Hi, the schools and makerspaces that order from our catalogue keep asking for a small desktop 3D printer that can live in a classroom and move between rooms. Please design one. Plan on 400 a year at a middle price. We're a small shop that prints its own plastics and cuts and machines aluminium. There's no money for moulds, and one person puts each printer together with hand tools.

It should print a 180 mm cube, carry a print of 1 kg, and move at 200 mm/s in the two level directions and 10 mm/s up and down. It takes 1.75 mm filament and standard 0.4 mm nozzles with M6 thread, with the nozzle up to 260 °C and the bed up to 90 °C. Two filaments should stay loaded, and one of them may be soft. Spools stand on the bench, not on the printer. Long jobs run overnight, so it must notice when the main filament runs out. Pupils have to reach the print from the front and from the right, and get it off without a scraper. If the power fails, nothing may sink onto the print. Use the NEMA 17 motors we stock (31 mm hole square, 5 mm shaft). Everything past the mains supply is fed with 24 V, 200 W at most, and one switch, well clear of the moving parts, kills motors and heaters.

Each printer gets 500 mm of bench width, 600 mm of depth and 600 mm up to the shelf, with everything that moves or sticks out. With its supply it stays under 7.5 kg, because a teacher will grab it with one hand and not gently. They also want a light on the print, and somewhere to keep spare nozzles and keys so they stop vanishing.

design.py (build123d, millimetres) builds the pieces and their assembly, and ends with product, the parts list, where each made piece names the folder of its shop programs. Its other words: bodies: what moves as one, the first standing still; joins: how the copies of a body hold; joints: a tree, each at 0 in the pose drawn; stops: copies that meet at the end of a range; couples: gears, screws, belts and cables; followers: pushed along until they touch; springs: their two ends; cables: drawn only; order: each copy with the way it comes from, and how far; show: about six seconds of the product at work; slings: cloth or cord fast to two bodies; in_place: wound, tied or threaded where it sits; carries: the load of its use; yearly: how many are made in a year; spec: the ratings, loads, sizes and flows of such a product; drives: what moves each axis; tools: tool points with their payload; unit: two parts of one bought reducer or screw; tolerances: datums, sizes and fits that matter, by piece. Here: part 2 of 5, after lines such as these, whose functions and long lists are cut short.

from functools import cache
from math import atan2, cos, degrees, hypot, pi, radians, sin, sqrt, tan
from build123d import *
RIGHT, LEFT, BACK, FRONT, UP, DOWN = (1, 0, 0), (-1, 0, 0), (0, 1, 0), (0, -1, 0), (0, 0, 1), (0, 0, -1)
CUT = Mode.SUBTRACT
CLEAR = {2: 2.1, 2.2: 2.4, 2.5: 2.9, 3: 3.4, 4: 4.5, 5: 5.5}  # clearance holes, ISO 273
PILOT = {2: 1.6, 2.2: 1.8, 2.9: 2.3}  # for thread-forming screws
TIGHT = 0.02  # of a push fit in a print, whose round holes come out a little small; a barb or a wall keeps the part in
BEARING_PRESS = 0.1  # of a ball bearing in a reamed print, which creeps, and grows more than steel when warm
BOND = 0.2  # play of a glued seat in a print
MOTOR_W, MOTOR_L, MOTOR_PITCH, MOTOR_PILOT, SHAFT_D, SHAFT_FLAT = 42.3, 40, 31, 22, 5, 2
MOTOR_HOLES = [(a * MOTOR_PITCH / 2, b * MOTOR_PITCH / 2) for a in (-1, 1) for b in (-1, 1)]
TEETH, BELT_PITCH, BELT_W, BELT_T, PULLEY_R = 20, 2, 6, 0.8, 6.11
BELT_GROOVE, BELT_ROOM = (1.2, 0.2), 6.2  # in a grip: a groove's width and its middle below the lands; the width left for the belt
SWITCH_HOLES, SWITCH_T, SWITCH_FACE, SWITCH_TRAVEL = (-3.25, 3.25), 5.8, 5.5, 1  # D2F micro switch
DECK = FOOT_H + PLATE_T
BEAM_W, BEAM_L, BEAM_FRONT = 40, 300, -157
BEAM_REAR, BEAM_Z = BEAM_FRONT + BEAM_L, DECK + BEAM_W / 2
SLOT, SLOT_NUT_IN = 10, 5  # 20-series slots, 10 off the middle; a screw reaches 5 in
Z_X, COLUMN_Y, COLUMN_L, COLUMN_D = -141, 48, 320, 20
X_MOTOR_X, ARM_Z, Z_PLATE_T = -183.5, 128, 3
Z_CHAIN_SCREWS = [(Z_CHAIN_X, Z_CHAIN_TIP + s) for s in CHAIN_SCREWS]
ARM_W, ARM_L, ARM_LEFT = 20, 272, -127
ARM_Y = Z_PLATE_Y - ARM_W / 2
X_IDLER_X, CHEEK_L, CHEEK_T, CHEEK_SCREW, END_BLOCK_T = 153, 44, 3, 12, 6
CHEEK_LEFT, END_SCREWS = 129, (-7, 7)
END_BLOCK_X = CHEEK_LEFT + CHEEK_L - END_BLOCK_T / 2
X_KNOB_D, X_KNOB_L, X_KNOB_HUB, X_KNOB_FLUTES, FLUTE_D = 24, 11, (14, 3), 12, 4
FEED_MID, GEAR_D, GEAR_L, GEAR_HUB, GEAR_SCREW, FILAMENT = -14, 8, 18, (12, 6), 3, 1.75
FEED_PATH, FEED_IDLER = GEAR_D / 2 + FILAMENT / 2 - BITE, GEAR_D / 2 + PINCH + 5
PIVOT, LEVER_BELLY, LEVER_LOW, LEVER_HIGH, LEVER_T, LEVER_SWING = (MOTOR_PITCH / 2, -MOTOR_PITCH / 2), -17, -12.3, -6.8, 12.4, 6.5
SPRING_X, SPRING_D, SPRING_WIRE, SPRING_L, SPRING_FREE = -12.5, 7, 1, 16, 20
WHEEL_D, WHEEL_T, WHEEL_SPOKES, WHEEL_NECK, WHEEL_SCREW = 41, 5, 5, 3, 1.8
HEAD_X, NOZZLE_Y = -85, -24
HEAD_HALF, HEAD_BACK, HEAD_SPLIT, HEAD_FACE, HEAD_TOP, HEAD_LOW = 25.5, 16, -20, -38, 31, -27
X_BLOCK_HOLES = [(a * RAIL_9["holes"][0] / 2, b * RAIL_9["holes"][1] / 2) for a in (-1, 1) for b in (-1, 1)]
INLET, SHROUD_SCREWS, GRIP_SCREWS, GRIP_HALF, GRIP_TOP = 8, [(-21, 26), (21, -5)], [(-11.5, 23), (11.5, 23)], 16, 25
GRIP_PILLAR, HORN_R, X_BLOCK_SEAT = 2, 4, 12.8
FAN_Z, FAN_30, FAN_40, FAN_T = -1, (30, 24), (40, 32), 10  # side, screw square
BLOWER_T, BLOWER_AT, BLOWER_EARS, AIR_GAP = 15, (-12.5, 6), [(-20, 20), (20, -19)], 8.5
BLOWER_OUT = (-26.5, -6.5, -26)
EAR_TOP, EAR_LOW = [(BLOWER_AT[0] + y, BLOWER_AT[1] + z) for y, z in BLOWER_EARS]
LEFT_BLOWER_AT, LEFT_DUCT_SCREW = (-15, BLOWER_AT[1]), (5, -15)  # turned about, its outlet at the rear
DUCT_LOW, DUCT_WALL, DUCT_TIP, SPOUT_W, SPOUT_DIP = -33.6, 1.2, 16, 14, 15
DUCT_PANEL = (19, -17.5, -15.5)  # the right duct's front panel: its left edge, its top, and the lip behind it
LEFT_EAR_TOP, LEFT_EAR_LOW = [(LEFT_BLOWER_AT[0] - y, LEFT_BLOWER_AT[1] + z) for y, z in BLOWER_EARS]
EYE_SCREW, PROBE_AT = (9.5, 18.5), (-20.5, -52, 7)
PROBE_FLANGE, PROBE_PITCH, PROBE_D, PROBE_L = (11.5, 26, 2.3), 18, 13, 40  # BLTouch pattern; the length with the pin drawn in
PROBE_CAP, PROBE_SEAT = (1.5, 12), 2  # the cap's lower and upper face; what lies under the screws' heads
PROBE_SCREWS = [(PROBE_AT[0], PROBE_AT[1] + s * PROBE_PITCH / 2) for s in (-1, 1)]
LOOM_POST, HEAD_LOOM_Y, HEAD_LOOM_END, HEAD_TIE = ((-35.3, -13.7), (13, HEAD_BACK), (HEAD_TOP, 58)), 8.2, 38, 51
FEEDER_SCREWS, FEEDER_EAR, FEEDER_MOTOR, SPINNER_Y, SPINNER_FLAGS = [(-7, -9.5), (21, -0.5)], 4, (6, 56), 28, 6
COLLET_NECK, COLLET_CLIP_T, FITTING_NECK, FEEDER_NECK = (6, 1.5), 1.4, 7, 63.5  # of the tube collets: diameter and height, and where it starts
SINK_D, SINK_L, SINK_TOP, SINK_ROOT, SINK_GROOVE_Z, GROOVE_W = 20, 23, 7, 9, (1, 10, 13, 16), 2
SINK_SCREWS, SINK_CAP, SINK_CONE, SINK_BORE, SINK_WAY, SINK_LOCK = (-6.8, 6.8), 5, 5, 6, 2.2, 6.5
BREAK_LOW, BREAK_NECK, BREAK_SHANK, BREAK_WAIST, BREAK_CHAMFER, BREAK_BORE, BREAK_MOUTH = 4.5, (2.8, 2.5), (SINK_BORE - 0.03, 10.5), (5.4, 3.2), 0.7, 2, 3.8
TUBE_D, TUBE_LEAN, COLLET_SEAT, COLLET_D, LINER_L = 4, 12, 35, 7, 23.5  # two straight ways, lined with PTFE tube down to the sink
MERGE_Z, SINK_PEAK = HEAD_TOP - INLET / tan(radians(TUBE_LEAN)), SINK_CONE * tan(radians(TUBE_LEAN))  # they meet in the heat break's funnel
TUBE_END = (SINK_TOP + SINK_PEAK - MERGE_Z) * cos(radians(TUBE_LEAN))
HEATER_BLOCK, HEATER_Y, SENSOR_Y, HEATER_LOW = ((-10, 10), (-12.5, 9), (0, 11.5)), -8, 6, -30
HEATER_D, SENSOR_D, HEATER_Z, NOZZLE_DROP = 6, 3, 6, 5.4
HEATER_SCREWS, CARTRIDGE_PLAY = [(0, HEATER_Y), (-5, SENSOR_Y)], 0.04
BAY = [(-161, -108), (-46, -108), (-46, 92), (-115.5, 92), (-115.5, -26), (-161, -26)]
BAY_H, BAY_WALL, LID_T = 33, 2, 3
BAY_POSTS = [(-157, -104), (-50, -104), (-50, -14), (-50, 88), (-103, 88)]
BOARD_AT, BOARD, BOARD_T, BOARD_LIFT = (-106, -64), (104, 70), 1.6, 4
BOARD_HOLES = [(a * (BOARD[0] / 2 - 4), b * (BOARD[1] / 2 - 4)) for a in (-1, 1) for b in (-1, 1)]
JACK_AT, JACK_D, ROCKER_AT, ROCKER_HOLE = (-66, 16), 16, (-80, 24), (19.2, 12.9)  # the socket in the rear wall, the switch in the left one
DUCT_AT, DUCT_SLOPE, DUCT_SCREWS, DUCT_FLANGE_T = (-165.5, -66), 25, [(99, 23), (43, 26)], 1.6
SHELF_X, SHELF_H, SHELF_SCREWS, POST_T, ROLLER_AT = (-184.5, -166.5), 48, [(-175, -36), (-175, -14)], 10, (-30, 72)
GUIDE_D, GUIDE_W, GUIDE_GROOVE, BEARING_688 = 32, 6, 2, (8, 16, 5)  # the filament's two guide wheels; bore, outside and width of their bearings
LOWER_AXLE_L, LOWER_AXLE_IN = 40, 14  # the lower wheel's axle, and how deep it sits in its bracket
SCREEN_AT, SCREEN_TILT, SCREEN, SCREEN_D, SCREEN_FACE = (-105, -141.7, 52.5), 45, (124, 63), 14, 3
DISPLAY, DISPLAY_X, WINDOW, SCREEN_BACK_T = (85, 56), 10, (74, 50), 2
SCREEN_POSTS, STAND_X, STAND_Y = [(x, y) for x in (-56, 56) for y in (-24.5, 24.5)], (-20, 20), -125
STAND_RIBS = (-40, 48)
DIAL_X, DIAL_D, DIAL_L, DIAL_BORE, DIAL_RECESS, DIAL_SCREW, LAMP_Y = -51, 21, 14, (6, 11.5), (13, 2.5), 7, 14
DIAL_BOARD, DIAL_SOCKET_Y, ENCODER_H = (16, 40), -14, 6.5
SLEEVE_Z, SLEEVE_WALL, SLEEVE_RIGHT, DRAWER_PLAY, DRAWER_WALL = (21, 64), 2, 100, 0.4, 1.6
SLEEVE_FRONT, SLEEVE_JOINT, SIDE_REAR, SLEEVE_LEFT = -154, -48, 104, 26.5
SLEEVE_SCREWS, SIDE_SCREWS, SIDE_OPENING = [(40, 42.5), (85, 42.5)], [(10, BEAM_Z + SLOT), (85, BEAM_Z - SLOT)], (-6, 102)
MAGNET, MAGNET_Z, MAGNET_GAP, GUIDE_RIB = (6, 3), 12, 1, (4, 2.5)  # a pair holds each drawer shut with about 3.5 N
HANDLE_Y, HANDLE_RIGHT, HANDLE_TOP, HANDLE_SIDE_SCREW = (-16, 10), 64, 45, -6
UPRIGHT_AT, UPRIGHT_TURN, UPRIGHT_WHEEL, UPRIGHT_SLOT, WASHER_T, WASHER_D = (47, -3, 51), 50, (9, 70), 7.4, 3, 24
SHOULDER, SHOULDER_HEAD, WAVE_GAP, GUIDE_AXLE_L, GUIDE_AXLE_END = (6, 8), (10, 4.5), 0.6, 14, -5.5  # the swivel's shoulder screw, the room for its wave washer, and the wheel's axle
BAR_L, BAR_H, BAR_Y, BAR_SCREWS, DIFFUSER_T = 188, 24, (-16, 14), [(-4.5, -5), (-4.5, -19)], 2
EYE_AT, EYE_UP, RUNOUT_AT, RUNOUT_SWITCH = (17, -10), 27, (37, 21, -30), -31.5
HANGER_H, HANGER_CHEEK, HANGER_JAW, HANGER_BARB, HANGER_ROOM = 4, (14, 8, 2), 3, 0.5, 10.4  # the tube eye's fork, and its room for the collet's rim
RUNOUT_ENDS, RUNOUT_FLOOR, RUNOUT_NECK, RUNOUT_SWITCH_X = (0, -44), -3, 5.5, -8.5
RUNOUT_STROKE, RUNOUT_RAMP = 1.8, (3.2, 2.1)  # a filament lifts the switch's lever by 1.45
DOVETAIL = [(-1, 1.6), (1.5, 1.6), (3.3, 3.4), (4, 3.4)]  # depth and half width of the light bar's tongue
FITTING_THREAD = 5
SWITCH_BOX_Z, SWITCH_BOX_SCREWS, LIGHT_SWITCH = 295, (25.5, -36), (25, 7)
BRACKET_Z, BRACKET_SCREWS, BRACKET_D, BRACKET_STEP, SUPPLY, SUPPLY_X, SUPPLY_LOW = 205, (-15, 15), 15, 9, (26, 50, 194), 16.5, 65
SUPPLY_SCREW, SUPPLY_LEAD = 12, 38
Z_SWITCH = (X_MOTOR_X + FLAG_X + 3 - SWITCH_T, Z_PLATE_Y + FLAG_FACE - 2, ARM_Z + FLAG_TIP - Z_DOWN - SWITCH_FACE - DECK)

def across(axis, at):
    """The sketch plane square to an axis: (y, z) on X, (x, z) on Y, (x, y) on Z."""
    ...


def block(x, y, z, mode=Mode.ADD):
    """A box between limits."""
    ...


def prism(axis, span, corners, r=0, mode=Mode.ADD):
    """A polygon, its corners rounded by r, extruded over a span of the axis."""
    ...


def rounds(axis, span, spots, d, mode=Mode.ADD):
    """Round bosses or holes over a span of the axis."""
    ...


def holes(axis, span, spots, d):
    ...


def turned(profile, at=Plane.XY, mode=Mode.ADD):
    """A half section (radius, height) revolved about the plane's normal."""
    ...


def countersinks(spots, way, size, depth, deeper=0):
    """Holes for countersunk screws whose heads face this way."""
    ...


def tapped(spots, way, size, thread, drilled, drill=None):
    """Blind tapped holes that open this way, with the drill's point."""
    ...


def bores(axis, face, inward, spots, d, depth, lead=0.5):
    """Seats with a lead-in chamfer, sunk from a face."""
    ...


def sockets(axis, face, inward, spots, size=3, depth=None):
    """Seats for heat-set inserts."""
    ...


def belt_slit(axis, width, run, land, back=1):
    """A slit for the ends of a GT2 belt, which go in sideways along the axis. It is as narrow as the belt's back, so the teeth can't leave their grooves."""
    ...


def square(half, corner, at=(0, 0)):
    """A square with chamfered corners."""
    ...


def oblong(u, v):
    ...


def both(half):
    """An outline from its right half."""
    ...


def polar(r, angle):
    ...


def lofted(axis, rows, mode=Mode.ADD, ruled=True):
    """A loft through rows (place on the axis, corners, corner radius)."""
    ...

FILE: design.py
@cache
def make_feeder_lever():
    span = (FEED_MID + LEVER_T / 2, FEED_MID - LEVER_T / 2)
    with BuildPart() as lever:
        prism("Y", span, [(-27.5, LEVER_LOW), (-10, LEVER_LOW), (-5, LEVER_BELLY), (12, LEVER_BELLY), (17.5, -11), (14.8, 0), (6.5, -2), (6.5, LEVER_HIGH),
                          (-24.4, LEVER_HIGH), (-24.4, 9), (-26.5, 9), (-27.5, 7)])
        rounds("Y", span, [PIVOT], 10.4)
        rounds("Y", span, [(FEED_IDLER, 0)], 9)
        holes("Y", (FEED_MID + 2.6, FEED_MID - 2.6), [(FEED_IDLER, 0)], 11.6)
        for side in (-1, 1):
            rounds("Y", (FEED_MID + side * 2.6, FEED_MID + side * 2.05), [(FEED_IDLER, 0)], 5)
        bores("Y", span[1], 1, [(FEED_IDLER, 0)], 3 - TIGHT, span[0] - span[1], 0.3)
        holes("Y", span, [PIVOT], 6.4)
        holes("Z", (LEVER_BELLY, LEVER_HIGH), [(FEED_PATH, FEED_MID)], 4)
        holes("Z", (LEVER_HIGH - 1, LEVER_HIGH), [(SPRING_X, FEED_MID)], SPRING_D + 0.6)
    return lever.part


@cache
def make_feeder_spring():
    with BuildPart() as spring:
        rounds("Z", (0, SPRING_L), [(0, 0)], SPRING_D)
        holes("Z", (0, SPRING_L), [(0, 0)], SPRING_D - 2 * SPRING_WIRE)
    return spring.part


GEAR_KNURL = (10, 16)


@cache
def make_drive_gear():
    """Knurled where it bites the filament."""
    (hub, hub_l), r = GEAR_HUB, GEAR_D / 2
    with BuildPart() as gear:
        turned([(SHAFT_D / 2, 0), (hub / 2, 0), (hub / 2, hub_l), (r, hub_l), (r, GEAR_L - 0.4), (r - 0.4, GEAR_L), (SHAFT_D / 2, GEAR_L)])
        holes("X", (0, hub), [(0, GEAR_SCREW)], 3)
    return gear.part


@cache
def make_hand_wheel():
    r, hub = WHEEL_D / 2, 4.6
    with BuildPart() as wheel:
        with BuildSketch(Plane.XY.offset(WHEEL_NECK)):
            Circle(r)
            Circle(r - 2.4, mode=CUT)
            for i in range(WHEEL_SPOKES):
                turn = 360 / WHEEL_SPOKES * (i + 0.5)
                SlotArc(Edge.make_three_point_arc(polar(3, turn + 50), polar(11, turn + 57), polar(r - 1.3, turn + 83)), 2.2)
        extrude(amount=WHEEL_T)
        rounds("Z", (0, WHEEL_NECK + WHEEL_T), [(0, 0)], 2 * hub)
        block((0, SHAFT_FLAT + 4), (-2.4, 2.4), (0, WHEEL_NECK + 1))  # for its set screw
        with BuildSketch():
            Circle((SHAFT_D + 0.1) / 2)
            with Locations((SHAFT_FLAT + 1.05, 0)):
                Rectangle(2, SHAFT_D, mode=CUT)
        extrude(amount=WHEEL_T + 1, mode=CUT)
        holes("X", (0, 7), [(0, WHEEL_SCREW)], PILOT[2])
    return wheel.part


# ---------------------------------------------------------------- X tensioner
@cache
def make_tensioner_cheek():
    span = (0, CHEEK_T)
    with BuildPart() as cheek:
        prism("Y", span, oblong((0, CHEEK_L), (-10.5, 10.5)), 1.5)
        holes("Y", span, [(CHEEK_SCREW, 0)], CLEAR[4])
        holes("Y", span, [(END_BLOCK_X - CHEEK_LEFT, z) for z in END_SCREWS], CLEAR[2.5])
    return cheek.part


END_TAP = (6, 7.5)


@cache
def make_tensioner_block():
    with BuildPart() as end:
        Box(END_BLOCK_T, ARM_W, ARM_W)
        holes("X", (-END_BLOCK_T, END_BLOCK_T), [(0, 0)], CLEAR[4])
        for way in (FRONT, BACK):
            tapped([(0, way[1] * ARM_W / 2, z) for z in END_SCREWS], way, 2.5, *END_TAP)
    return end.part


X_KNOB_TAP, X_KNOB_FLUTE_AT = (7, 8.2), X_KNOB_D / 2 + 1


@cache
def make_x_knob():
    r, (hub, hub_l) = X_KNOB_D / 2, X_KNOB_HUB
    with BuildPart() as knob:
        turned([(0, 0), (hub / 2, 0), (hub / 2, hub_l), (r - 0.5, hub_l), (r, hub_l + 0.5), (r, X_KNOB_L - 1), (r - 1, X_KNOB_L), (0, X_KNOB_L)])
        holes("Z", (hub_l, X_KNOB_L), [polar(X_KNOB_FLUTE_AT, 360 / X_KNOB_FLUTES * i) for i in range(X_KNOB_FLUTES)], FLUTE_D)
        tapped([(0, 0, 0)], DOWN, 4, *X_KNOB_TAP)
    return knob.part


# ---------------------------------------------------------------- head
def tube_ways(z):
    """The left and the right way, from where they meet."""
    return [Plane((0, 0, z), x_dir=BACK, z_dir=(side * sin(radians(TUBE_LEAN)), 0, cos(radians(TUBE_LEAN)))) for side in (-1, 1)]


TUBE_IN, LINER_IN = tube_ways(MERGE_Z)
SINK_WAYS = tube_ways(MERGE_Z - SINK_TOP + SINK_L)


@cache
def make_head_carriage():
    """Its shelf holds the two filament tubes down onto the heat sink."""
    half, low = HEAD_HALF, -22
    with BuildPart() as body:
        block((-half, half), (HEAD_SPLIT, HEAD_BACK), (low, HEAD_TOP))
        block((-17, 17), (HEAD_SPLIT, 11), (low, SINK_TOP - 1), CUT)
        bores("Z", SINK_TOP - 1, 1, [(0, 0)], SINK_D + 0.2, 1, 0.3)
        turned([(0, 0), (SINK_CONE, 0), (0, SINK_PEAK + 0.3)], across("Z", SINK_TOP), CUT)
        rounds("X", (-half - AIR_GAP, -half), [LEFT_EAR_TOP], 8)
        rounds("Z", (HEAD_TOP, HEAD_TOP + 3), [(-8.7, 0)], 11)
        prism("Y", (11, HEAD_BACK), oblong((-13, 13), (low - 3, -13)), 2, CUT)  # lets the sink's air out, and keeps the wall off the heater block
        prism("X", (-half, half), oblong((-16, -4), (-19, -9)), 3, CUT)
        prism("Y", LOOM_POST[1], [(LOOM_POST[0][0], HEAD_TOP), (-half, HEAD_TOP - 10), (-half, HEAD_TOP)])
        block(*LOOM_POST)
        for x in LOOM_POST[0]:
            block((x - 1, x + 1), LOOM_POST[1], (HEAD_TIE - 1.6, HEAD_TIE + 1.6), CUT)  # notches for the tie
        holes("Y", (11, HEAD_BACK), X_BLOCK_HOLES, CLEAR[3])
        holes("Y", (HEAD_SPLIT, X_BLOCK_SEAT), X_BLOCK_HOLES, 6.2)
        for way in (TUBE_IN, LINER_IN):
            turned(oblong((0, TUBE_D / 2 + 0.1), (TUBE_END - 1, COLLET_SEAT + 10)), way, CUT)
        turned(oblong((0, (COLLET_D - TIGHT) / 2), (COLLET_SEAT, COLLET_SEAT + 10)), TUBE_IN, CUT)
        holes("Z", (SINK_TOP, HEAD_TOP), [(0, y) for y in SINK_SCREWS], CLEAR[3])
        holes("Z", (SINK_TOP + 12, HEAD_TOP + 3), [(0, y) for y in SINK_SCREWS], 6.2)
        sockets("Y", HEAD_SPLIT, 1, SHROUD_SCREWS)
        sockets("Y", HEAD_BACK, -1, GRIP_SCREWS)
        sockets("Z", HEAD_TOP, -1, FEEDER_SCREWS, depth=7)
        sockets("X", half, -1, [EAR_LOW], depth=8.5)
        sockets("X", -half - AIR_GAP, 1, [LEFT_EAR_TOP])
        sockets("X", -half, 1, [LEFT_DUCT_SCREW])
    return body.part


FAN_30_HOLES = [(a * FAN_30[1] / 2, FAN_Z + b * FAN_30[1] / 2) for a in (-1, 1) for b in (-1, 1)]


@cache
def make_head_shroud():
    """The probe's flange and its two nuts slide into the cap from the left."""
    half, span, fan, (x, y, z) = HEAD_HALF, (HEAD_SPLIT, HEAD_FACE), FAN_30[0] / 2 + 0.3, PROBE_AT
    (wide, long, thick), (low, top) = PROBE_FLANGE, PROBE_CAP
    nose, left, cheek = y - long / 2 - 1.8, x - 5.5, x + wide / 2 + 1.5
    with BuildPart() as shroud:
        prism("X", (-half, half), [(HEAD_SPLIT, HEAD_LOW), (HEAD_FACE + 2, HEAD_LOW), (HEAD_FACE, HEAD_LOW + 6), (HEAD_FACE, HEAD_TOP - 1), (HEAD_FACE + 1, HEAD_TOP), (HEAD_SPLIT, HEAD_TOP)])
        prism("Z", (HEAD_LOW, HEAD_TOP), both([(half - 1.5, HEAD_FACE), (half, HEAD_FACE + 1.5), (half, HEAD_SPLIT)]), mode=Mode.INTERSECT)
        rounds("X", (-half - AIR_GAP, 2 - half), [LEFT_EAR_LOW], 8)
        block((-half - 1, half), (HEAD_FACE, HEAD_FACE - 2), (HEAD_LOW, HEAD_TOP), CUT)
        prism("Z", PROBE_CAP, [(left, HEAD_FACE + 4), (left, nose), (-fan - 1, nose), (cheek, y - 6), (cheek, y + 0.5), (-fan, y + 3.5), (-fan, HEAD_FACE + 4)], 1)
        prism("Y", (nose, HEAD_FACE), [(-fan - 0.2, top), (cheek, z), (cheek, top)], mode=CUT)  # lets the fan's screw by
        prism("Z", (z - thick - 0.3, z), [(left, y - long / 2 - 0.3), *((x + u + 0.3, y + v) for u, v in ((3.5, -long / 2 - 0.3), (wide / 2, -5), (wide / 2, long / 2 + 0.3))), (left, y + long / 2 + 0.3)], mode=CUT)
        prism("Z", (low, z - thick), oblong((left - 1, x + 3.4), (PROBE_SCREWS[0][1] - 2.9, PROBE_SCREWS[1][1] + 2.9)), mode=CUT)  # keeps the nuts from turning
        holes("Z", (low, z), [(x, y)], wide + 0.3)
        prism("Z", (low, z), [(left - 1, y - 6), (x, y - 6), (x, y + 1.5), (cheek, y + 1.5), (cheek, y + 6), (left - 1, y + 6)], mode=CUT)
        holes("Z", (z, top), PROBE_SCREWS, CLEAR[3])
        holes("Z", (z + PROBE_SEAT, top), PROBE_SCREWS, 6.2)
        prism("Y", (HEAD_FACE, HEAD_FACE + FAN_T), square(fan, 1, (0, FAN_Z)), mode=CUT)
        holes("Y", span, [(0, FAN_Z)], 27)
        block((-half, -fan), (HEAD_FACE + FAN_T - 4, HEAD_FACE + FAN_T), (FAN_Z + 9.5, FAN_Z + 13.5), CUT)  # for the fan's lead
        sockets("Y", HEAD_FACE + FAN_T, 1, FAN_30_HOLES, depth=8)
        holes("Y", span, SHROUD_SCREWS, CLEAR[3])
        holes("Y", (HEAD_FACE, HEAD_FACE + 3), SHROUD_SCREWS, 6.2)
        holes("Y", (HEAD_FACE, HEAD_FACE + 7), [(s * EYE_SCREW[0], EYE_SCREW[1]) for s in (-1, 1)], PILOT[2.2])
        sockets("X", half, -1, [EAR_TOP])
        sockets("X", -half - AIR_GAP, 1, [LEFT_EAR_LOW])
    return shroud.part


def eye(side):
    with BuildPart() as trim:
        prism("Y", (0, -1.6), [(side * x, z) for x, z in ((-7.5, -2), (-1, -3.2), (3.5, -2.6), (6.2, 2.5), (5.6, 6), (1, 3.6))], 0.6)
        holes("Y", (0, -1.6), [(0, 0)], CLEAR[2.2])
    return trim.part


@cache
def make_right_eye():
    return eye(1)


@cache
def make_left_eye():
    return eye(-1)


DUCT_ROOF, DUCT_MOUTH, DUCT_TAB = HEAD_LOW - 0.4, BLOWER_AT[1] + BLOWER_OUT[2], 3
DUCT_IN, SPOUT_HALF = (DUCT_LOW + DUCT_WALL, DUCT_ROOF - DUCT_WALL), SPOUT_W / 2 + 1.4


def spout(side, vane):
    """Its roof dips, so that the air passes under the heater's sock and meets the print at the nozzle's tip; a vane keeps the jet straight and bears the roof."""
    (floor, roof), dip, root, knee, lip = DUCT_IN, tan(radians(SPOUT_DIP)), HEAD_HALF + 1, DUCT_TIP + 8, DUCT_TIP + 2
    roof_at = lambda x: roof - (knee - x) * dip
    outside = [(root, DUCT_LOW), (DUCT_TIP, DUCT_LOW), (DUCT_TIP, roof_at(DUCT_TIP) + DUCT_WALL), (knee, DUCT_ROOF), (root, DUCT_ROOF)]
    inside = [(root + 1, floor), (lip + 0.6 / dip, floor), (lip, floor - 0.6), (lip, DUCT_LOW), (DUCT_TIP, DUCT_LOW), (DUCT_TIP, roof_at(DUCT_TIP)), (knee, roof), (root + 1, roof)]
    prism("Y", (-SPOUT_HALF, SPOUT_HALF), [(side * x, z) for x, z in outside])
    prism("Y", (-SPOUT_W / 2, SPOUT_W / 2), [(side * x, z) for x, z in inside], mode=CUT)
    prism("Y", (-DUCT_WALL / 2, DUCT_WALL / 2), [(side * x, z) for x, z in ((vane, DUCT_LOW), (lip, DUCT_LOW), (lip, roof_at(lip) + 0.5), (knee, roof + 0.5), (vane, roof + 0.5))])


@cache
def make_right_duct():
    """A cup under the blower that leads its air back to the spout. It shares the blower's lower screw."""
    front, rear, inner, outer = BLOWER_AT[0] + BLOWER_OUT[0], BLOWER_AT[0] + BLOWER_OUT[1], HEAD_HALF + 0.2, HEAD_HALF + BLOWER_T
    face, room, waist, (left, brow, lip) = front - 1.6, inner + 1.4, outer - 5.3, DUCT_PANEL
    field = lambda e: oblong((left + 2.2 + e, outer - 1.4 - e), (DUCT_LOW + 2.4 + e, brow - 2.2 - e))
    with BuildPart() as duct:
        prism("Z", (DUCT_LOW, DUCT_MOUTH), [(inner, face), (outer + 1, face), (outer + 1, -14), (outer - 4, 4), (outer - 9, SPOUT_HALF), (inner, SPOUT_HALF)])
        block((left + 3, outer + 1), (face, front - 0.3), (DUCT_MOUTH, lip))
        prism("Y", (face, SPOUT_HALF), oblong((0, outer + 1), (DUCT_LOW, 0)), 6, Mode.INTERSECT)
        with BuildSketch(across("Y", front - 0.3)) as panel:
            Polygon(*oblong((left, outer + 1), (DUCT_LOW, brow)), align=None)
            fillet(panel.vertices().group_by(Axis.X)[-1].sort_by(Axis.Y)[0], 6)
            fillet([v for v in panel.vertices() if v.X < left + 1 or v.Y > brow - 1], 2.5)
        extrude(panel.sketch, 3, dir=FRONT)
        chamfer(duct.faces().sort_by(Axis.Y)[0].edges(), 1)
        lofted("Y", [(front - 3.3, field(0), 2.6), (front - 2.8, field(0.6), 2)], CUT)  # a sunk field inside the panel's rim
        prism("X", (outer, outer + DUCT_TAB), [(face, -27), (-14, -27), (11.5, -19), (11.5, -9.5), (4, -9), (-3, lip + 2), (-17, lip + 2), (-20, lip), (face, lip)], 1.2)
        prism("Z", (DUCT_IN[0], DUCT_MOUTH - DUCT_WALL), [(room, front + 0.5), (waist, front + 0.5), (waist, 3.2), (outer - 9.5, SPOUT_W / 2), (room, SPOUT_W / 2)], mode=CUT)
        prism("Y", (front + 0.5, rear - 0.5), [(room, DUCT_IN[1]), (waist, DUCT_IN[1]), (outer - 1, DUCT_MOUTH - 2), (outer - 1, DUCT_MOUTH), (room, DUCT_MOUTH)], mode=CUT)
        spout(1, room + 0.5)
        holes("X", (outer, outer + DUCT_TAB), [EAR_LOW], CLEAR[3])
    return duct.part


@cache
def make_left_duct():
    """Hangs on the carriage by a tab behind the blower."""
    front, rear, inner = LEFT_BLOWER_AT[0] - BLOWER_OUT[1], LEFT_BLOWER_AT[0] - BLOWER_OUT[0], -HEAD_HALF - AIR_GAP
    outer, tab, throat = inner - BLOWER_T, (-HEAD_HALF - DUCT_TAB, -HEAD_HALF), -HEAD_HALF - 1.5
    with BuildPart() as duct:
        block((outer, -HEAD_HALF), (front - 1, rear + 1), (DUCT_LOW, DUCT_ROOF))
        block((outer, inner), (front - 1, rear + 1), (DUCT_ROOF, DUCT_MOUTH))
        block(tab, (LEFT_DUCT_SCREW[0] - 5, rear + 1), (DUCT_ROOF, LEFT_DUCT_SCREW[1] + 4.6))
        prism("Z", DUCT_IN, [(outer + 1.4, front + 0.4), (inner, front + 0.4), (throat, -SPOUT_W / 2), (throat, SPOUT_W / 2), (inner, rear - 0.4), (outer + 1.4, rear - 0.4)], mode=CUT)
        block((outer + 1.4, inner - 1.4), (front + 0.4, rear - 0.4), (DUCT_IN[1], DUCT_MOUTH), CUT)
        spout(-1, -throat)
        rounds("Z", DUCT_IN, [(inner - 0.8, (front + rear) / 2)], 2)  # a post under the roof's edge
        holes("X", tab, [LEFT_DUCT_SCREW], CLEAR[3])
    return duct.part


PROBE_CONE = [(PROBE_D / 2, -33.5), (4, -36.3)]


@cache
def make_probe_sleeve():
    """A guard, pushed up over the probe's body. About the top of the probe's flange."""
    bore, top, low = (PROBE_D + BOND) / 2, -15, -38
    with BuildPart() as sleeve:
        turned([(bore + 0.4, top), (bore, top - 0.4), (bore, PROBE_CONE[0][1] - 0.1), PROBE_CONE[1], (4, low), (6, low), (8.3, low + 3.5), (8.3, top)])
    return sleeve.part


def collet_jaws():
    """Cuts two sprung jaws into a sketch, which open toward +x and snap round a collet's neck."""
    r = COLLET_NECK[0] / 2
    Circle(r + 0.05, mode=CUT)
    Polygon((0, r - 0.4), (r - 0.6, r - 0.4), (r + 2, r + 1), (r + 2, -r - 1), (r - 0.6, 0.4 - r), (0, 0.4 - r), align=None, mode=CUT)


@cache
def make_collet_clip():
    """Snaps under a tube collet's rim, so that the tube can't work in and out; it opens toward +x."""
    r = COLLET_NECK[0] / 2
    with BuildPart() as clip:
        with BuildSketch():
            Circle(r + 1.6)
            with Locations((-r - 2, 0)):
                RectangleRounded(6, 5, 1)
            collet_jaws()
        extrude(amount=COLLET_CLIP_T)
    return clip.part


GRIP_Y, BELT_BACK = ARM_Y - NOZZLE_Y, PULLEY_R + BELT_T
HORN_X, HORN_Z = GRIP_PILLAR + BELT_T + HORN_R, BELT_BACK + HORN_R


@cache
def make_x_belt_grip():
    """Bridges the arm. The belt's ends turn up out of the top slot round two horns, and each lies with seven teeth in a slit beside the pillar."""
    span, width, (low, deck) = (-GRIP_HALF, GRIP_HALF), (GRIP_Y - BELT_ROOM / 2, GRIP_Y + BELT_ROOM / 2), (11, 18)
    with BuildPart() as grip:
        prism("X", span, [(HEAD_BACK, low), (width[1], low), (width[1], deck), (HEAD_BACK + 5, deck), (HEAD_BACK + 5, 28), (HEAD_BACK, 28)])
        block((-7, 7), (HEAD_BACK, width[1]), (deck, GRIP_TOP))
        block((-GRIP_HALF, -11), (width[1], GRIP_Y + 8), (low, deck))  # a finger for the home switch
        rounds("Y", width, [(-HORN_X, HORN_Z), (HORN_X, HORN_Z)], 2 * HORN_R)
        for side in (-1, 1):
            belt_slit("Y", width, (low, GRIP_TOP), side * GRIP_PILLAR, side)
        holes("Y", (HEAD_BACK, HEAD_BACK + 5), GRIP_SCREWS, CLEAR[3])
    return grip.part


@cache
def make_spinner():
    """Shows the head's feeder turning; glued on the motor's rear shaft."""
    with BuildPart() as spinner:
        with BuildSketch():
            Circle(5)
            with PolarLocations(0, SPINNER_FLAGS, start_angle=25):
                Polygon((0, -2.2), (20, -1), (20, 1), (0, 2.2), align=None)
                Polygon((18, -1), (28, -6), (28, 5.5), (18, 1), align=None)
            Circle(1.55, mode=CUT)
        extrude(amount=3)
    return spinner.part


@cache
def make_heat_sink():
    """Both tubes butt square on its cone. The heat break seats on the floor of its bore, and a set screw locks it at any angle."""
    with BuildPart() as sink:
        turned([(0, 0), (SINK_D / 2, 0), (SINK_D / 2, SINK_L), (SINK_CONE, SINK_L), (0, SINK_L + SINK_PEAK)])
        for z in SINK_GROOVE_Z:
            turned(oblong((SINK_ROOT / 2, SINK_D), (z, z + GROOVE_W)), mode=CUT)
        bores("Z", 0, 1, [(0, 0)], SINK_BORE, BREAK_SHANK[1], 0.3)
        for way in SINK_WAYS:
            turned(oblong((0, SINK_WAY / 2), (0, TUBE_END + 1)), way, CUT)
        holes("Y", (-SINK_D / 2, 0), [(0, SINK_LOCK)], 3)
        holes("Z", (SINK_L - SINK_CAP, SINK_L), [(0, y) for y in SINK_SCREWS], 3)
    return sink.part


BREAK_SHOULDER = BREAK_LOW + BREAK_NECK[1]
BREAK_L, BREAK_FUNNEL = BREAK_SHOULDER + BREAK_SHANK[1], (BREAK_MOUTH - BREAK_BORE) / 2 / tan(radians(30))


@cache
def make_heat_break():
    """Its mouth funnels the filament into the reamed and polished bore; the sink's set screw bears in its waist."""
    neck, shank, (waist, wide) = BREAK_NECK[0] / 2, BREAK_SHANK[0] / 2, BREAK_WAIST
    with BuildPart() as tube:
        turned([(BREAK_BORE / 2, 0), (3, 0), (3, BREAK_LOW), (neck, BREAK_LOW), (neck, BREAK_SHOULDER), (shank, BREAK_SHOULDER), (shank, BREAK_L - BREAK_CHAMFER),
                (shank - BREAK_CHAMFER, BREAK_L), (BREAK_MOUTH / 2, BREAK_L), (BREAK_BORE / 2, BREAK_L - BREAK_FUNNEL)])
        turned(oblong((waist / 2, shank), (-wide / 2, wide / 2)), across("Z", BREAK_SHOULDER + SINK_LOCK), CUT)
    return tube.part


@cache
def make_heater_block():
    with BuildPart() as part:
        block(*HEATER_BLOCK)
        holes("Z", HEATER_BLOCK[2], [(0, 0)], 6)
        holes("X", HEATER_BLOCK[0], [(HEATER_Y, HEATER_Z)], HEATER_D)
        holes("X", HEATER_BLOCK[0], [(SENSOR_Y, HEATER_Z)], SENSOR_D)
        holes("Z", (0, HEATER_Z), HEATER_SCREWS, 3)
    return part.part


# ---------------------------------------------------------------- electronics bay and screen
@cache
def make_bay_wall():
    (left, front), (right, rear), inner = BAY[0], BAY[2], BAY[4][0]
    with BuildPart() as wall:
        with BuildSketch():
            outline = Polygon(*BAY, align=None)
            add(offset(outline, -BAY_WALL, kind=Kind.INTERSECTION, mode=Mode.PRIVATE), mode=CUT)
            with Locations(*BAY_POSTS):
                Rectangle(8, 8)
                Circle(CLEAR[3] / 2, mode=CUT)
        extrude(amount=BAY_H)
        holes("Y", (rear, rear - BAY_WALL), [JACK_AT], JACK_D + 0.3)
        block((left, left + BAY_WALL), *((middle - size / 2, middle + size / 2) for middle, size in zip(ROCKER_AT, ROCKER_HOLE)), CUT)
        block((-130, -98), (front, front + BAY_WALL), (20, BAY_H), CUT)  # screen cables
        block((right, right - BAY_WALL), (-7, 5), (0, 12), CUT)  # bed cable
        block((right, right - BAY_WALL), (68, 80), (0, 10), CUT)  # Y motor and switch
        block((inner, inner + BAY_WALL), (-9, 9), (0, 14), CUT)  # Z motor
        block((inner, inner + BAY_WALL), (62, 82), (0, 16), CUT)  # looms to the column
        block((left, left + BAY_WALL), (-90, -60), (0, 13), CUT)  # USB socket and memory card
        for y in range(-10, 60, 8):
            block((right, right - BAY_WALL), (y, y + 3), (16, 28), CUT)
    return wall.part


LID_PILOTS = [(DUCT_AT[0] + x, DUCT_AT[1] + y) for x, y in DUCT_SCREWS]


@cache
def make_bay_lid():
    """Over board and fuse; comes off with two screws, its rear edge tucked under the Z motor's cover."""
    span, (left, front), (right, _), (_, step) = (0, LID_T), BAY[0], BAY[2], BAY[4]
    with BuildPart() as lid:
        prism("Z", span, oblong((left, right), (front, step)), 1)
        holes("Z", span, BAY_POSTS[:2], CLEAR[3])
        rounds("Z", (0, -3), LID_PILOTS, 7)
        holes("Z", (-3, LID_T), LID_PILOTS, PILOT[2.9])
        for x in range(-151, -95, 10):
            prism("Z", span, oblong((x, x + 7), (DUCT_AT[1] - 16, DUCT_AT[1] + 16)), 2, CUT)
    return lid.part


@cache
def make_rear_lid():
    """Over the power socket."""
    span, (right, rear), (inner, step) = (0, LID_T), BAY[2], BAY[4]
    with BuildPart() as lid:
        prism("Z", span, oblong((inner, right), (step + 0.4, rear)), 1)
        holes("Z", span, BAY_POSTS[2:], CLEAR[3])
    return lid.part


FAN_SEAT = Plane((20 * cos(radians(DUCT_SLOPE)), 0, 1.2 + 20 * sin(radians(DUCT_SLOPE))), x_dir=(cos(radians(DUCT_SLOPE)), 0, sin(radians(DUCT_SLOPE))),
                 z_dir=(-sin(radians(DUCT_SLOPE)), 0, cos(radians(DUCT_SLOPE))))
FAN_40_SCREWS = [(FAN_40[1] / 2, s * FAN_40[1] / 2) for s in (-1, 1)]


@cache
def make_fan_duct():
    """Leads the tilted fan's air through the lid onto the drivers. It is screwed down by a flange at its rear."""
    (x, rise), half, foot = polar(41, DUCT_SLOPE), 21, 90
    ridge = 1.2 + rise
    with BuildPart() as part:
        prism("Y", (-half, half), [(0, 0), (0, 1.2), (x, ridge), (x + 3, ridge), (foot, DUCT_FLANGE_T), (foot, 0)])
        prism("Z", (0, DUCT_FLANGE_T), [(36, 0), (36, 31), (104, 31), (104, 18), (foot - 4, 14), (foot - 4, 0)], 3)
        prism("Y", (2 - half, half - 2), [(6, 0), (x, ridge - 4), (x + 3, ridge - 2), (foot - 2, 0)], mode=CUT)
        for spot in FAN_40_SCREWS:
            boss = FAN_SEAT.from_local_coords((*spot, -3))
            rounds("Z", (0, boss.Z), [(boss.X, boss.Y)], 8)
        turned(oblong((0, 18), (-4, 1)), FAN_SEAT, CUT)
        for spot in FAN_40_SCREWS:
            turned(oblong((0, PILOT[2.9] / 2), (-8, 1)), FAN_SEAT.shift_origin(FAN_SEAT.from_local_coords(spot)), CUT)
        holes("Z", (0, DUCT_FLANGE_T), DUCT_SCREWS, 3.2)
    return part.part

@cache
def make_roller_bracket():
    """Carries the Z home switch, in a well under the flag, and on a steel axle the wheel that turns the filament up to the feeder."""
    (left, right), (y, z), (x, switch_y, switch_z) = SHELF_X, ROLLER_AT, Z_SWITCH
    post, r = (left, left + POST_T), (BEARING_688[0] - TIGHT) / 2
    with BuildPart() as bracket:
        prism("X", SHELF_X, [(-48, 0), (16, 0), (16, SHELF_H - 2.5), (-1, SHELF_H - 2.5), (-4, SHELF_H), (-24, SHELF_H), (-32, SHELF_H - 10), (-48, SHELF_H - 14)], 2)
        prism("X", (left + 2.4, right), [(-45.6, 9), (-6, 9), (-6, SHELF_H - 14), (-45.6, SHELF_H - 17)], 2, CUT)
        prism("X", post, [(-48, 8), (-27, 8), (y, z), (y - 15.5, z), (-48, SHELF_H)])
        rounds("X", post, [ROLLER_AT], 31)
        rounds("X", (post[1], right), [ROLLER_AT], 16)
        turned([(0, 0), (r, 0), (r, LOWER_AXLE_IN), (0, LOWER_AXLE_IN + r * tan(radians(31)))], Plane((left, y, z), z_dir=RIGHT), CUT)  # drilled and reamed
        block((left, x + SWITCH_T), (switch_y - 7, switch_y + 7), (switch_z - 12, SHELF_H), CUT)
        block((left, x + SWITCH_T + 2), (switch_y - 4, switch_y + 4), (switch_z + SWITCH_FACE - 1, SHELF_H), CUT)
        holes("X", (x + SWITCH_T, x + SWITCH_T + 7.2), [(switch_y + s, switch_z) for s in SWITCH_HOLES], PILOT[2])
        sockets("Z", 0, 1, SHELF_SCREWS)
    return bracket.part


@cache
def make_guide_wheel():
    """Grooved for the filament, and reamed for its bearing, which is pressed flush with one face."""
    r, bore, half = GUIDE_D / 2, (BEARING_688[1] - BEARING_PRESS) / 2, GUIDE_W / 2
    side = [(bore, half - 0.5), (bore + 0.5, half), (r - 0.4, half), (r, half - 0.4), (r, GUIDE_GROOVE)]
    with BuildPart() as wheel:
        turned([*side, (r - GUIDE_GROOVE, 0), *((u, -v) for u, v in reversed(side))])
    return wheel.part


@cache
def make_screen_housing():
    (w, h), (dw, dh), (ww, wh) = SCREEN, DISPLAY, WINDOW
    window = lambda e: oblong((DISPLAY_X - ww / 2 - e, DISPLAY_X + ww / 2 + e), (-wh / 2 - e, wh / 2 + e))
    inside, back = -SCREEN_FACE, -SCREEN_D
    with BuildPart() as housing:
        with BuildSketch():
            RectangleRounded(w, h, 6)
        extrude(amount=-SCREEN_D)
        chamfer(housing.faces().sort_by(Axis.Z)[-1].edges(), 1.5)
        lofted("X", [(-w / 2 + 1, oblong((-29, 8), (back, -1.5)), 2), (-w / 2 - 5, oblong((-24, -4), (back, -7)), 2)])
        holes("X", (-w / 2 - 5, -w / 2 - 1), [(-14, -10.5)], 4)
        prism("Z", (back, inside), oblong((-w / 2 + 2, w / 2 - 2), (-dh / 2 - 0.3, dh / 2 + 0.3)), 3, CUT)
        for side in (-1, 1):
            block((DISPLAY_X + side * (dw / 2 + 0.2), DISPLAY_X + side * (dw / 2 + 2.2)), (-dh / 2 - 1, dh / 2 + 1), (inside - 4, inside))
        rounds("Z", (back + SCREEN_BACK_T, inside), SCREEN_POSTS, 6.6)
        holes("Z", (back, inside - 1), SCREEN_POSTS, PILOT[2.9])
        lofted("Z", [(inside, window(0), 0), (inside + 0.6, window(0), 0), (0, window(3.5), 0)], CUT)
        holes("Z", (inside, 0), [(DIAL_X, 0)], 7.3)
        holes("Z", (inside, 0), [(DIAL_X, LAMP_Y)], 3.3)
    return housing.part


SCREEN_PLACE = Location(SCREEN_AT, (SCREEN_TILT, 0, 0))


@cache
def make_screen_back():
    """Holds the display in, and stands on the deck on two screwed wedges and two ribs."""
    face, (w, _), dh = Plane(SCREEN_PLACE), SCREEN, DISPLAY[1]
    local = lambda y, z: tuple(face.to_local_coords(Vector(SCREEN_AT[0], y, z)))[1:]
    span = (-SCREEN_D, SCREEN_BACK_T - SCREEN_D)
    with BuildPart() as back:
        prism("Z", span, oblong((-w / 2 + 2.2, w / 2 - 2.2), (-dh / 2 - 0.1, dh / 2 + 0.1)), 3)
        wedge = [(-26, span[0]), local(-146.3, DECK), local(-118, DECK), (18.5, span[0])]
        for x in STAND_RIBS:
            prism("X", (x - 1.5, x + 1.5), wedge)
        for x in STAND_X:
            prism("X", (x - 5, x + 5), wedge)
            mouth = face.to_local_coords(Vector(SCREEN_AT[0] + x, STAND_Y, DECK))
            turned(oblong((0, 2), (0, 7)), Plane(mouth, z_dir=(0, sin(radians(SCREEN_TILT)), cos(radians(SCREEN_TILT)))), CUT)
        holes("Z", span, SCREEN_POSTS, 3.2)
        prism("Z", span, oblong((-10, 12), (6, 20)), 3, CUT)
        prism("Z", span, oblong((-w / 2, DIAL_X + 7.5), (-18.5, 17)), 1.5, CUT)
    return back.part


@cache
def make_dial():
    """Knurled round its side."""
    r = DIAL_D / 2
    with BuildPart() as dial:
        turned([(DIAL_RECESS[0] / 2, 0), (r, 0), (r, DIAL_L - 1), (r - 1, DIAL_L), (0, DIAL_L), (0, DIAL_BORE[1]), (DIAL_BORE[0] / 2, DIAL_BORE[1]), (DIAL_BORE[0] / 2, DIAL_RECESS[1]),
                (DIAL_RECESS[0] / 2, DIAL_RECESS[1])])
        holes("X", (0, r), [(0, DIAL_SCREW)], 3)
    return dial.part


@cache
def make_main_board():
    """Controller with five stepper drivers and the heaters' switches."""
    with BuildPart() as board:
        with BuildSketch():
            Rectangle(*BOARD)
            with Locations(*BOARD_HOLES):
                Circle(1.6, mode=CUT)
        extrude(amount=BOARD_T)
    return board.part


@cache
def make_dial_board():
    """Carries the dial's encoder and the lamp."""
    with BuildPart() as board:
        with BuildSketch():
            Rectangle(*DIAL_BOARD)
            with Locations((-5.6, 0), (5.6, 0)):
                SlotOverall(2.8, 1.5, rotation=90, mode=CUT)  # for the encoder's tabs
        extrude(amount=BOARD_T)
    return board.part


# ---------------------------------------------------------------- drawers
SLEEVE_IN = (SLEEVE_Z[0] + SLEEVE_WALL - BEAM_Z, SLEEVE_Z[1] - SLEEVE_WALL - BEAM_Z)
SLEEVE_OUT = (SLEEVE_Z[0] - BEAM_Z, SLEEVE_Z[1] - BEAM_Z)
SLEEVE_L, SLEEVE_END, SIDE_WALL = SLEEVE_JOINT - SLEEVE_FRONT, 3, 3
FRONT_DRAWER_W, SIDE_DRAWER_W = SLEEVE_RIGHT - SLEEVE_WALL - SLEEVE_LEFT, SIDE_OPENING[1] - SIDE_OPENING[0]
FRONT_DRAWER_X, SIDE_DRAWER_Y, SIDE_MOUTH = SLEEVE_LEFT + FRONT_DRAWER_W / 2, sum(SIDE_OPENING) / 2, SLEEVE_RIGHT - 1
FRONT_DRAWER_D, SIDE_DRAWER_D = (deep - MAGNET[1] - MAGNET_GAP for deep in (SLEEVE_L - SLEEVE_END, SIDE_MOUTH - BEAM_W / 2 - SIDE_WALL))


def magnet_boss(axis, wall, out, middle):
    """On a sleeve's inner wall, facing the drawer's magnet."""
    (d, t), spot = MAGNET, [(middle, SLEEVE_IN[0] + MAGNET_Z)]
    rounds(axis, (wall, wall + out * t), spot, d + 4)
    bores(axis, wall + out * t, -out, spot, d + BOND, t, 0.3)


@cache
def make_front_sleeve():
    """Two ribs slide into the beam's slots. About the beam's axis, at the sleeve's rear end."""
    span, side = (-SLEEVE_L, 0), BEAM_W / 2
    with BuildPart() as sleeve:
        prism("Y", span, oblong((side + 3, SLEEVE_RIGHT), SLEEVE_OUT), 1)
        for z in (-SLOT, SLOT):
            prism("Y", span, [(side - d, z + v) for v, d in both([(3.2, 4.6), (4.8, 3), (4.8, 2.1), (2.8, 2.1), (2.8, -0.3), (6, -0.3), (6, -3)])])
        block((SLEEVE_LEFT, SLEEVE_RIGHT - SLEEVE_WALL), (-SLEEVE_L, -SLEEVE_END), SLEEVE_IN, CUT)
        countersinks([(x, -SLEEVE_END, z - BEAM_Z) for x, z in SLEEVE_SCREWS], FRONT, 3, SLEEVE_END)
        magnet_boss("Y", -SLEEVE_END, -1, FRONT_DRAWER_X)
    return sleeve.part


@cache
def make_side_sleeve():
    """A rib on its floor keeps the wide, shallow drawer from skewing. About the beam's axis, at the sleeve's front end."""
    side, opening, middle, (wide, high) = BEAM_W / 2, [y - SLEEVE_JOINT for y in SIDE_OPENING], SIDE_DRAWER_Y - SLEEVE_JOINT, GUIDE_RIB
    with BuildPart() as sleeve:
        prism("X", (side, SIDE_MOUTH), oblong((0, SIDE_REAR - SLEEVE_JOINT), SLEEVE_OUT), 1)
        block((side + SIDE_WALL, SLEEVE_RIGHT), opening, SLEEVE_IN, CUT)
        prism("Z", (SLEEVE_IN[0], SLEEVE_IN[0] + high), [(x, middle + y) for y, x in both([(wide / 2, side + SIDE_WALL), (wide / 2, SIDE_MOUTH - 2), (wide / 4, SIDE_MOUTH - 0.5)])])
        magnet_boss("X", side + SIDE_WALL, 1, middle)
        block((side + SIDE_WALL, SLEEVE_RIGHT), (9, opening[0] - 2), SLEEVE_IN, CUT)  # a pocket for tools
        holes("X", (side, side + SIDE_WALL), [(y - SLEEVE_JOINT, z - BEAM_Z) for y, z in SIDE_SCREWS], CLEAR[4])
        sockets("Y", 0, 1, [(x, z - BEAM_Z) for x, z in SLEEVE_SCREWS])
    return sleeve.part


def drawer(width, depth, lip, guided=False):
    """A tray with a pull, about the middle of its floor's front edge; it opens toward -y."""
    half, high, wall = width / 2 - DRAWER_PLAY, SLEEVE_IN[1] - SLEEVE_IN[0] - DRAWER_PLAY, DRAWER_WALL
    pull = lambda w, h: oblong((-w / 2, w / 2), (high / 2 - h / 2, high / 2 + h / 2))
    with BuildPart() as tray:
        block((-half, half), (0, depth), (0, high))
        block((-half + wall, half - wall), (0, depth - wall), (wall, high), CUT)
        block((-MAGNET[0] / 2 - 2, MAGNET[0] / 2 + 2), (depth - MAGNET[1] - wall, depth), (0, MAGNET_Z + MAGNET[0] / 2 + 2))
        bores("Y", depth, -1, [(0, MAGNET_Z)], MAGNET[0] + BOND, MAGNET[1], 0.3)
        if guided:
            groove, roof = GUIDE_RIB[0] / 2 + 0.25, GUIDE_RIB[1] + 0.5
            block((-groove - wall, groove + wall), (0, depth), (0, roof + wall))
            block((-groove, groove), (0, depth), (0, roof), CUT)
        block((-half - lip, half + lip), (-2.4, 0), (0, high + 1.6))
        lofted("Y", [(-2.4, pull(14, 33), 3), (-8, pull(12, 25), 3), (-14, pull(15.5, 21), 4), (-18, pull(14, 16), 4), (-19.5, pull(9, 10), 3)])
    return tray.part


@cache
def make_front_drawer():
    return drawer(FRONT_DRAWER_W, FRONT_DRAWER_D, 0.8)


@cache
def make_side_drawer():
    return drawer(SIDE_DRAWER_W, SIDE_DRAWER_D, 1.6, guided=True)


# ---------------------------------------------------------------- on the column
def dovetail(x, z, play=0):
    """The light bar's tongue, pointing left from a face."""
    return [(x - depth - play * (depth > 3.5), z + side * (half + play)) for side in (1, -1) for depth, half in DOVETAIL[::side]]


@cache
def make_handle():
    """About the middle of the column's top."""
    side, (x, y, z) = BEAM_W / 2, UPRIGHT_AT
    seat = z + WASHER_T - SHOULDER[1] + WAVE_GAP
    with BuildPart() as handle:
        prism("Y", HANDLE_Y, [(-10, 0), (-17, 19), (-17, 26), (3, HANDLE_TOP), (HANDLE_RIGHT, HANDLE_TOP), (HANDLE_RIGHT, 15), (68, 4), (56, -12), (side, -12), (side, 0)])
        with BuildSketch(across("Y", HANDLE_Y[0])):
            Polygon((-6, 7), (-6, 23), (3, 31.5), (50, 34), (55, 32), (55, 16), (44, 7), align=None)
            with Locations((10, 24), (28, 25.5), (46, 27)):
                Circle(9)  # finger grooves
        extrude(amount=HANDLE_Y[1] - HANDLE_Y[0], dir=BACK, mode=CUT)
        block((30, 58), (HANDLE_Y[0] - 3, HANDLE_Y[1]), (40, z))
        holes("Z", (0, 7), [(SLOT, 0)], CLEAR[5])
        holes("Z", (5, HANDLE_TOP), [(SLOT, 0)], 10)
        holes("X", (side, 70), [(0, HANDLE_SIDE_SCREW)], CLEAR[4])
        holes("X", (side + 3, 70), [(0, HANDLE_SIDE_SCREW)], 8)
        prism("X", (side + 3, 70), [(u, HANDLE_SIDE_SCREW + v) for u, v in ((0, 0), polar(4, 140), polar(5.4, 180), polar(4, 220))], mode=CUT)  # a pointed roof
        holes("Z", (30, z), [(x, y)], SHOULDER[0] + 0.3)
        holes("Z", (30, seat), [(x, y)], 13)
        prism("Z", (30, seat), [(x + u, y + v) for u, v in ((0, 0), polar(6.5, 230), polar(8.6, 270), polar(6.5, 310))], mode=CUT)  # a pointed roof
        prism("Y", (HANDLE_Y[0] + 2, HANDLE_Y[1]), dovetail(HANDLE_RIGHT, HANDLE_TOP - BAR_H / 2, 0.2), mode=CUT)
        sockets("Y", HANDLE_Y[1], -1, [(HANDLE_RIGHT + u, HANDLE_TOP + v) for u, v in BAR_SCREWS])
    return handle.part


@cache
def make_swivel_washer():
    with BuildPart() as washer:
        rounds("Z", (0, WASHER_T), [(0, 0)], WASHER_D)
        holes("Z", (0, WASHER_T), [(0, 0)], SHOULDER[0] + 0.5)
    return washer.part


@cache
def make_upright():
    """Swivels toward a spool beside the printer, and stays where it is set. The bare filament runs over its wheel, and the eye above keeps it in the groove."""
    row = lambda left, right, deep, c: [(right, c - deep), (right, deep - c), (right - c, deep), (left + c, deep), (left, deep - c), (left, c - deep), (left + c, -deep), (right - c, -deep)]
    (x, z), slot = UPRIGHT_WHEEL, (-UPRIGHT_SLOT / 2, UPRIGHT_SLOT / 2)
    roof = z + GUIDE_D / 2 + 0.5
    with BuildPart() as arm:
        lofted("Z", [(0, row(-13, 13, 13, 7), 0), (20, row(-13.5, 14, 13, 7), 0), (46, row(-7.5, 16.5, 10, 3), 0), (78, row(-1.5, 20, 9, 3), 0), (92, row(2, 21.5, 8, 3), 0), (98, row(8, 21, 6, 2.5), 0)])
        prism("Y", slot, [(-20, 42), (x, z - GUIDE_D / 2 - 2), (25, z - GUIDE_D / 2 - 2), (25, roof), (-20, roof)], mode=CUT)
        prism("X", (-20, 25), both([(slot[1], roof), (0, roof + slot[1] + 1)]), mode=CUT)
        holes("X", (-20, 25), [(0, roof + 3)], 4.5)
        rounds("Y", (slot[0], -GUIDE_W / 2), [UPRIGHT_WHEEL], BEARING_688[0] + 2.5)  # backs the bearing's inner ring as the axle is pressed in
        bore = (BEARING_688[0] - TIGHT) / 2
        turned([(0, -bore * tan(radians(31))), (bore, 0), (bore, GUIDE_AXLE_L + 4), (0, GUIDE_AXLE_L + 4)], Plane((x, GUIDE_AXLE_END, z), z_dir=BACK), CUT)  # drilled and reamed
        sockets("Z", 0, 1, [(0, 0)], 5)
    return arm.part


BAR_ROOM = ((3, BAR_L - 2.4), (BAR_Y[0] + 2, BAR_Y[1] - 4))


@cache
def make_light_bar():
    """About its top at the handle's right face, on the column's middle plane."""
    (x0, x1), (y0, y1) = BAR_ROOM
    with BuildPart() as bar:
        block((0, BAR_L), BAR_Y, (-BAR_H, 0))
        chamfer(bar.edges().filter_by(Axis.X).group_by(Axis.Z)[-1], 1)
        block((-10, 0), (HANDLE_Y[1], BAR_Y[1]), (-BAR_H, 0))
        prism("Y", (HANDLE_Y[0] + 2.4, HANDLE_Y[1]), dovetail(0, -BAR_H / 2))
        block((x0, x1), (y0, y1), (-BAR_H, -2), CUT)
        block((x0 - 1, x1 + 1), (y0 - 1, y1 + 1), (-BAR_H, 1.2 - BAR_H), CUT)
        holes("Y", (y1, BAR_Y[1]), BAR_SCREWS, CLEAR[3])
        holes("Y", (y1, BAR_Y[1]), [EYE_AT], 4)
        holes("Y", (y1, BAR_Y[1]), [(8, -12)], 5)  # for the strip's lead
    return bar.part


@cache
def make_diffuser():
    (x0, x1), (y0, y1) = BAR_ROOM
    with BuildPart() as pane:
        block((x0 - 0.8, x1 + 0.8), (y0 - 0.8, y1 + 0.8), (0, DIFFUSER_T))
    return pane.part


@cache
def make_tube_eye():
    """Guides the filament's tube over the bar, on whose top edge its lip lies. About its screw."""
    spot, low, lip = (RUNOUT_AT[0] - EYE_AT[0], RUNOUT_AT[1] - BAR_Y[1]), RUNOUT_AT[2] + FITTING_NECK - EYE_AT[1], 0.2 - EYE_AT[1]
    (x, y), neck, room, ledge = spot, COLLET_NECK[0] / 2, HANGER_ROOM / 2, low + COLLET_CLIP_T
    seat, reach, barb, (foot, shoulder, past) = neck + 0.05, neck + HANGER_JAW, y + neck - HANGER_BARB, HANGER_CHEEK
    with BuildPart() as guide:
        prism("Y", (0, 4), [(-6, low), (x + reach, low), (x + reach, low + HANGER_H), (9.5, lip), (9.5, EYE_UP), (-9.5, EYE_UP), (-9.5, lip), (-6, 0)])
        prism("X", (-9.5, 9.5), [(0, lip), (-2.5, lip), (-2.5, lip + 1.5), (0, lip + 3)])
        rounds("Y", (0, 4), [(0, EYE_UP)], 19)
        bores("Y", 0, 1, [(0, EYE_UP)], 11, 4, 1)
        holes("Y", (0, 4), [(0, 0)], CLEAR[3])
        # Behind the bar, a fork takes the collet of the run-out sensor's fitting. It opens to the right, so that the bent tube presses the collet into its seat
        prism("Z", (low, low + HANGER_H), [(x - foot, 4), (x - neck, 4), (x - neck, y + past), (x - shoulder, y + past)])
        rounds("Z", (low, ledge), [spot], 2 * reach)
        holes("Z", (ledge, lip), [spot], HANGER_ROOM)
        block((x, x + reach), (y - room, y + room), (ledge, lip), CUT)
        holes("Z", (low, ledge), [spot], 2 * seat)
        prism("Z", (low, ledge), [(x, y - seat), (x + neck, y - seat), (x + reach, y - seat - 1), (x + reach, y + room), (x + neck - 0.6, barb), (x, barb)], mode=CUT)
    return guide.part


@cache
def make_runout_case():
    """Hangs by its upper fitting. The filament holds a switch's lever down as it passes. About the filament's way, at the case's top."""
    (top, low), neck, window = RUNOUT_ENDS, RUNOUT_NECK, RUNOUT_RAMP[0] + 0.4
    row = lambda z, left, right, front, r: (z, oblong((left, right), (front, neck)), r)
    hem = row(-38, -15.5, 8, -9, 3)
    with BuildPart() as case:
        lofted("Z", [row(top, -neck, neck, -neck, 5), row(-12, -7, neck, -6.8, 4.5), row(-26, -11.5, 6.5, -8.8, 4), hem], ruled=False)
        prism("Z", (low, hem[0]), *hem[1:])
        holes("Z", (low, top), [(0, 0)], 2.4)
        for face, inward in ((top, -1), (low, 1)):
            sockets("Z", face, inward, [(0, 0)], 6, FITTING_THREAD + 0.6)
        block((-20, RUNOUT_SWITCH_X + SWITCH_FACE + 0.2), (RUNOUT_FLOOR, neck + 1), (RUNOUT_SWITCH - 6.8, RUNOUT_SWITCH + 6.8), CUT)
        block((RUNOUT_SWITCH_X, 1.2), (RUNOUT_FLOOR + 1, neck + 1), (RUNOUT_SWITCH - window, RUNOUT_SWITCH + window), CUT)
        bores("Z", RUNOUT_SWITCH + window, 1, [(0, 0)], 2.4, 2, 0.8)  # a funnel for the filament's tip
        holes("Y", (RUNOUT_FLOOR, RUNOUT_FLOOR - 4.8), [(RUNOUT_SWITCH_X, RUNOUT_SWITCH + s) for s in SWITCH_HOLES], PILOT[2])
    return case.part


LIGHT_SWITCH_AT = Plane((LIGHT_SWITCH[0], 0, LIGHT_SWITCH[1]), x_dir=(1, 0, -1), z_dir=(1, 0, 1))


@cache
def make_switch_box():
    """About the slot in the column's right face."""
    with BuildPart() as box:
        prism("Y", (-10, 10), [(0, 31), (11, 31), (12, 20), (37, -5), (11, -31), (5, -31), (5, -42), (0, -42)])
        prism("Y", (-8, 8), [(0, 18.5), (10.7, 18.5), (34.2, -5), (10.2, -29), (0, -29)], mode=CUT)
        with BuildSketch(LIGHT_SWITCH_AT):
            Rectangle(*ROCKER_HOLE)
        extrude(amount=-3, mode=CUT)
        spots = [(0, z) for z in SWITCH_BOX_SCREWS]
        holes("X", (0, 12), spots, CLEAR[4])
        holes("X", (3, 12.5), spots, 8.2)
        block((0, 8), (8, 10), (-4, 12), CUT)  # for the leads
    return box.part


Z_CHAIN_HOLES = [(X_MOTOR_X + x - Z_X, ARM_Z + z - BRACKET_Z) for x, z in Z_CHAIN_SCREWS]


@cache
def make_rear_bracket():
    """Carries the supply and the Z chain's fixed end. About the column's rear face."""
    span = (0, BRACKET_D)
    with BuildPart() as bracket:
        prism("Z", (-23, 23), [(-20, 0), (19, 0), (19, BRACKET_D), (-40, BRACKET_D), (-40, BRACKET_STEP), (-20, BRACKET_STEP)])
        prism("Z", (-23, 23), oblong((-4, 6), (-4, 6.5)), 2, CUT)  # for the leads up the column
        holes("Y", span, [(-SLOT, z) for z in BRACKET_SCREWS], CLEAR[4])
        holes("Y", (3, BRACKET_D), [(-SLOT, z) for z in BRACKET_SCREWS], 8.2)
        countersinks([(SUPPLY_SCREW, 0, z) for z in BRACKET_SCREWS], FRONT, 4, BRACKET_D)
        countersinks([(x, BRACKET_STEP, z) for x, z in Z_CHAIN_HOLES], FRONT, 3, BRACKET_D - BRACKET_STEP)  # the X motor passes 2 in front
    return bracket.part


@cache
def make_loom_clip():
    """Snaps over the loom; the feed tube is threaded through its eye."""
    with BuildPart() as clip:
        with BuildSketch():
            with Locations((3, 0)):
                SlotOverall(33, 16)
            SlotOverall(22.4, 11.4, mode=CUT)
            with Locations((15, 0)):
                Circle(2.2, mode=CUT)
            with Locations((0, 7)):
                Rectangle(8, 4, mode=CUT)
        extrude(amount=5)
    return clip.part


# ---------------------------------------------------------------- bought units
def thread(male, d, pitch, start, end):
    return {"male": male, "d": d, "pitch": pitch, "from": list(start), "to": list(end)}


@cache
def make_stepper():
    """The face lies on z = 0, the socket toward +x."""
    half = MOTOR_W / 2
    with BuildPart() as case:
        prism("Z", (0, -9), square(half, 3.6))
        prism("Z", (-9, 10 - MOTOR_L), square(half - 0.15, 5.5))
        prism("Z", (10 - MOTOR_L, -MOTOR_L), square(half, 3.6))
        rounds("Z", (0, 2), [(0, 0)], MOTOR_PILOT)
        block((half, half + 6), (-8, 8), (1 - MOTOR_L, 10 - MOTOR_L))
        block((half + 1, half + 6), (-7, 7), (3 - MOTOR_L, 8 - MOTOR_L), CUT)
        holes("Z", (2, 2 - MOTOR_L), [(0, 0)], SHAFT_D + 0.06)
        holes("Z", (0, -5.5), MOTOR_HOLES, 3)
    return case.part
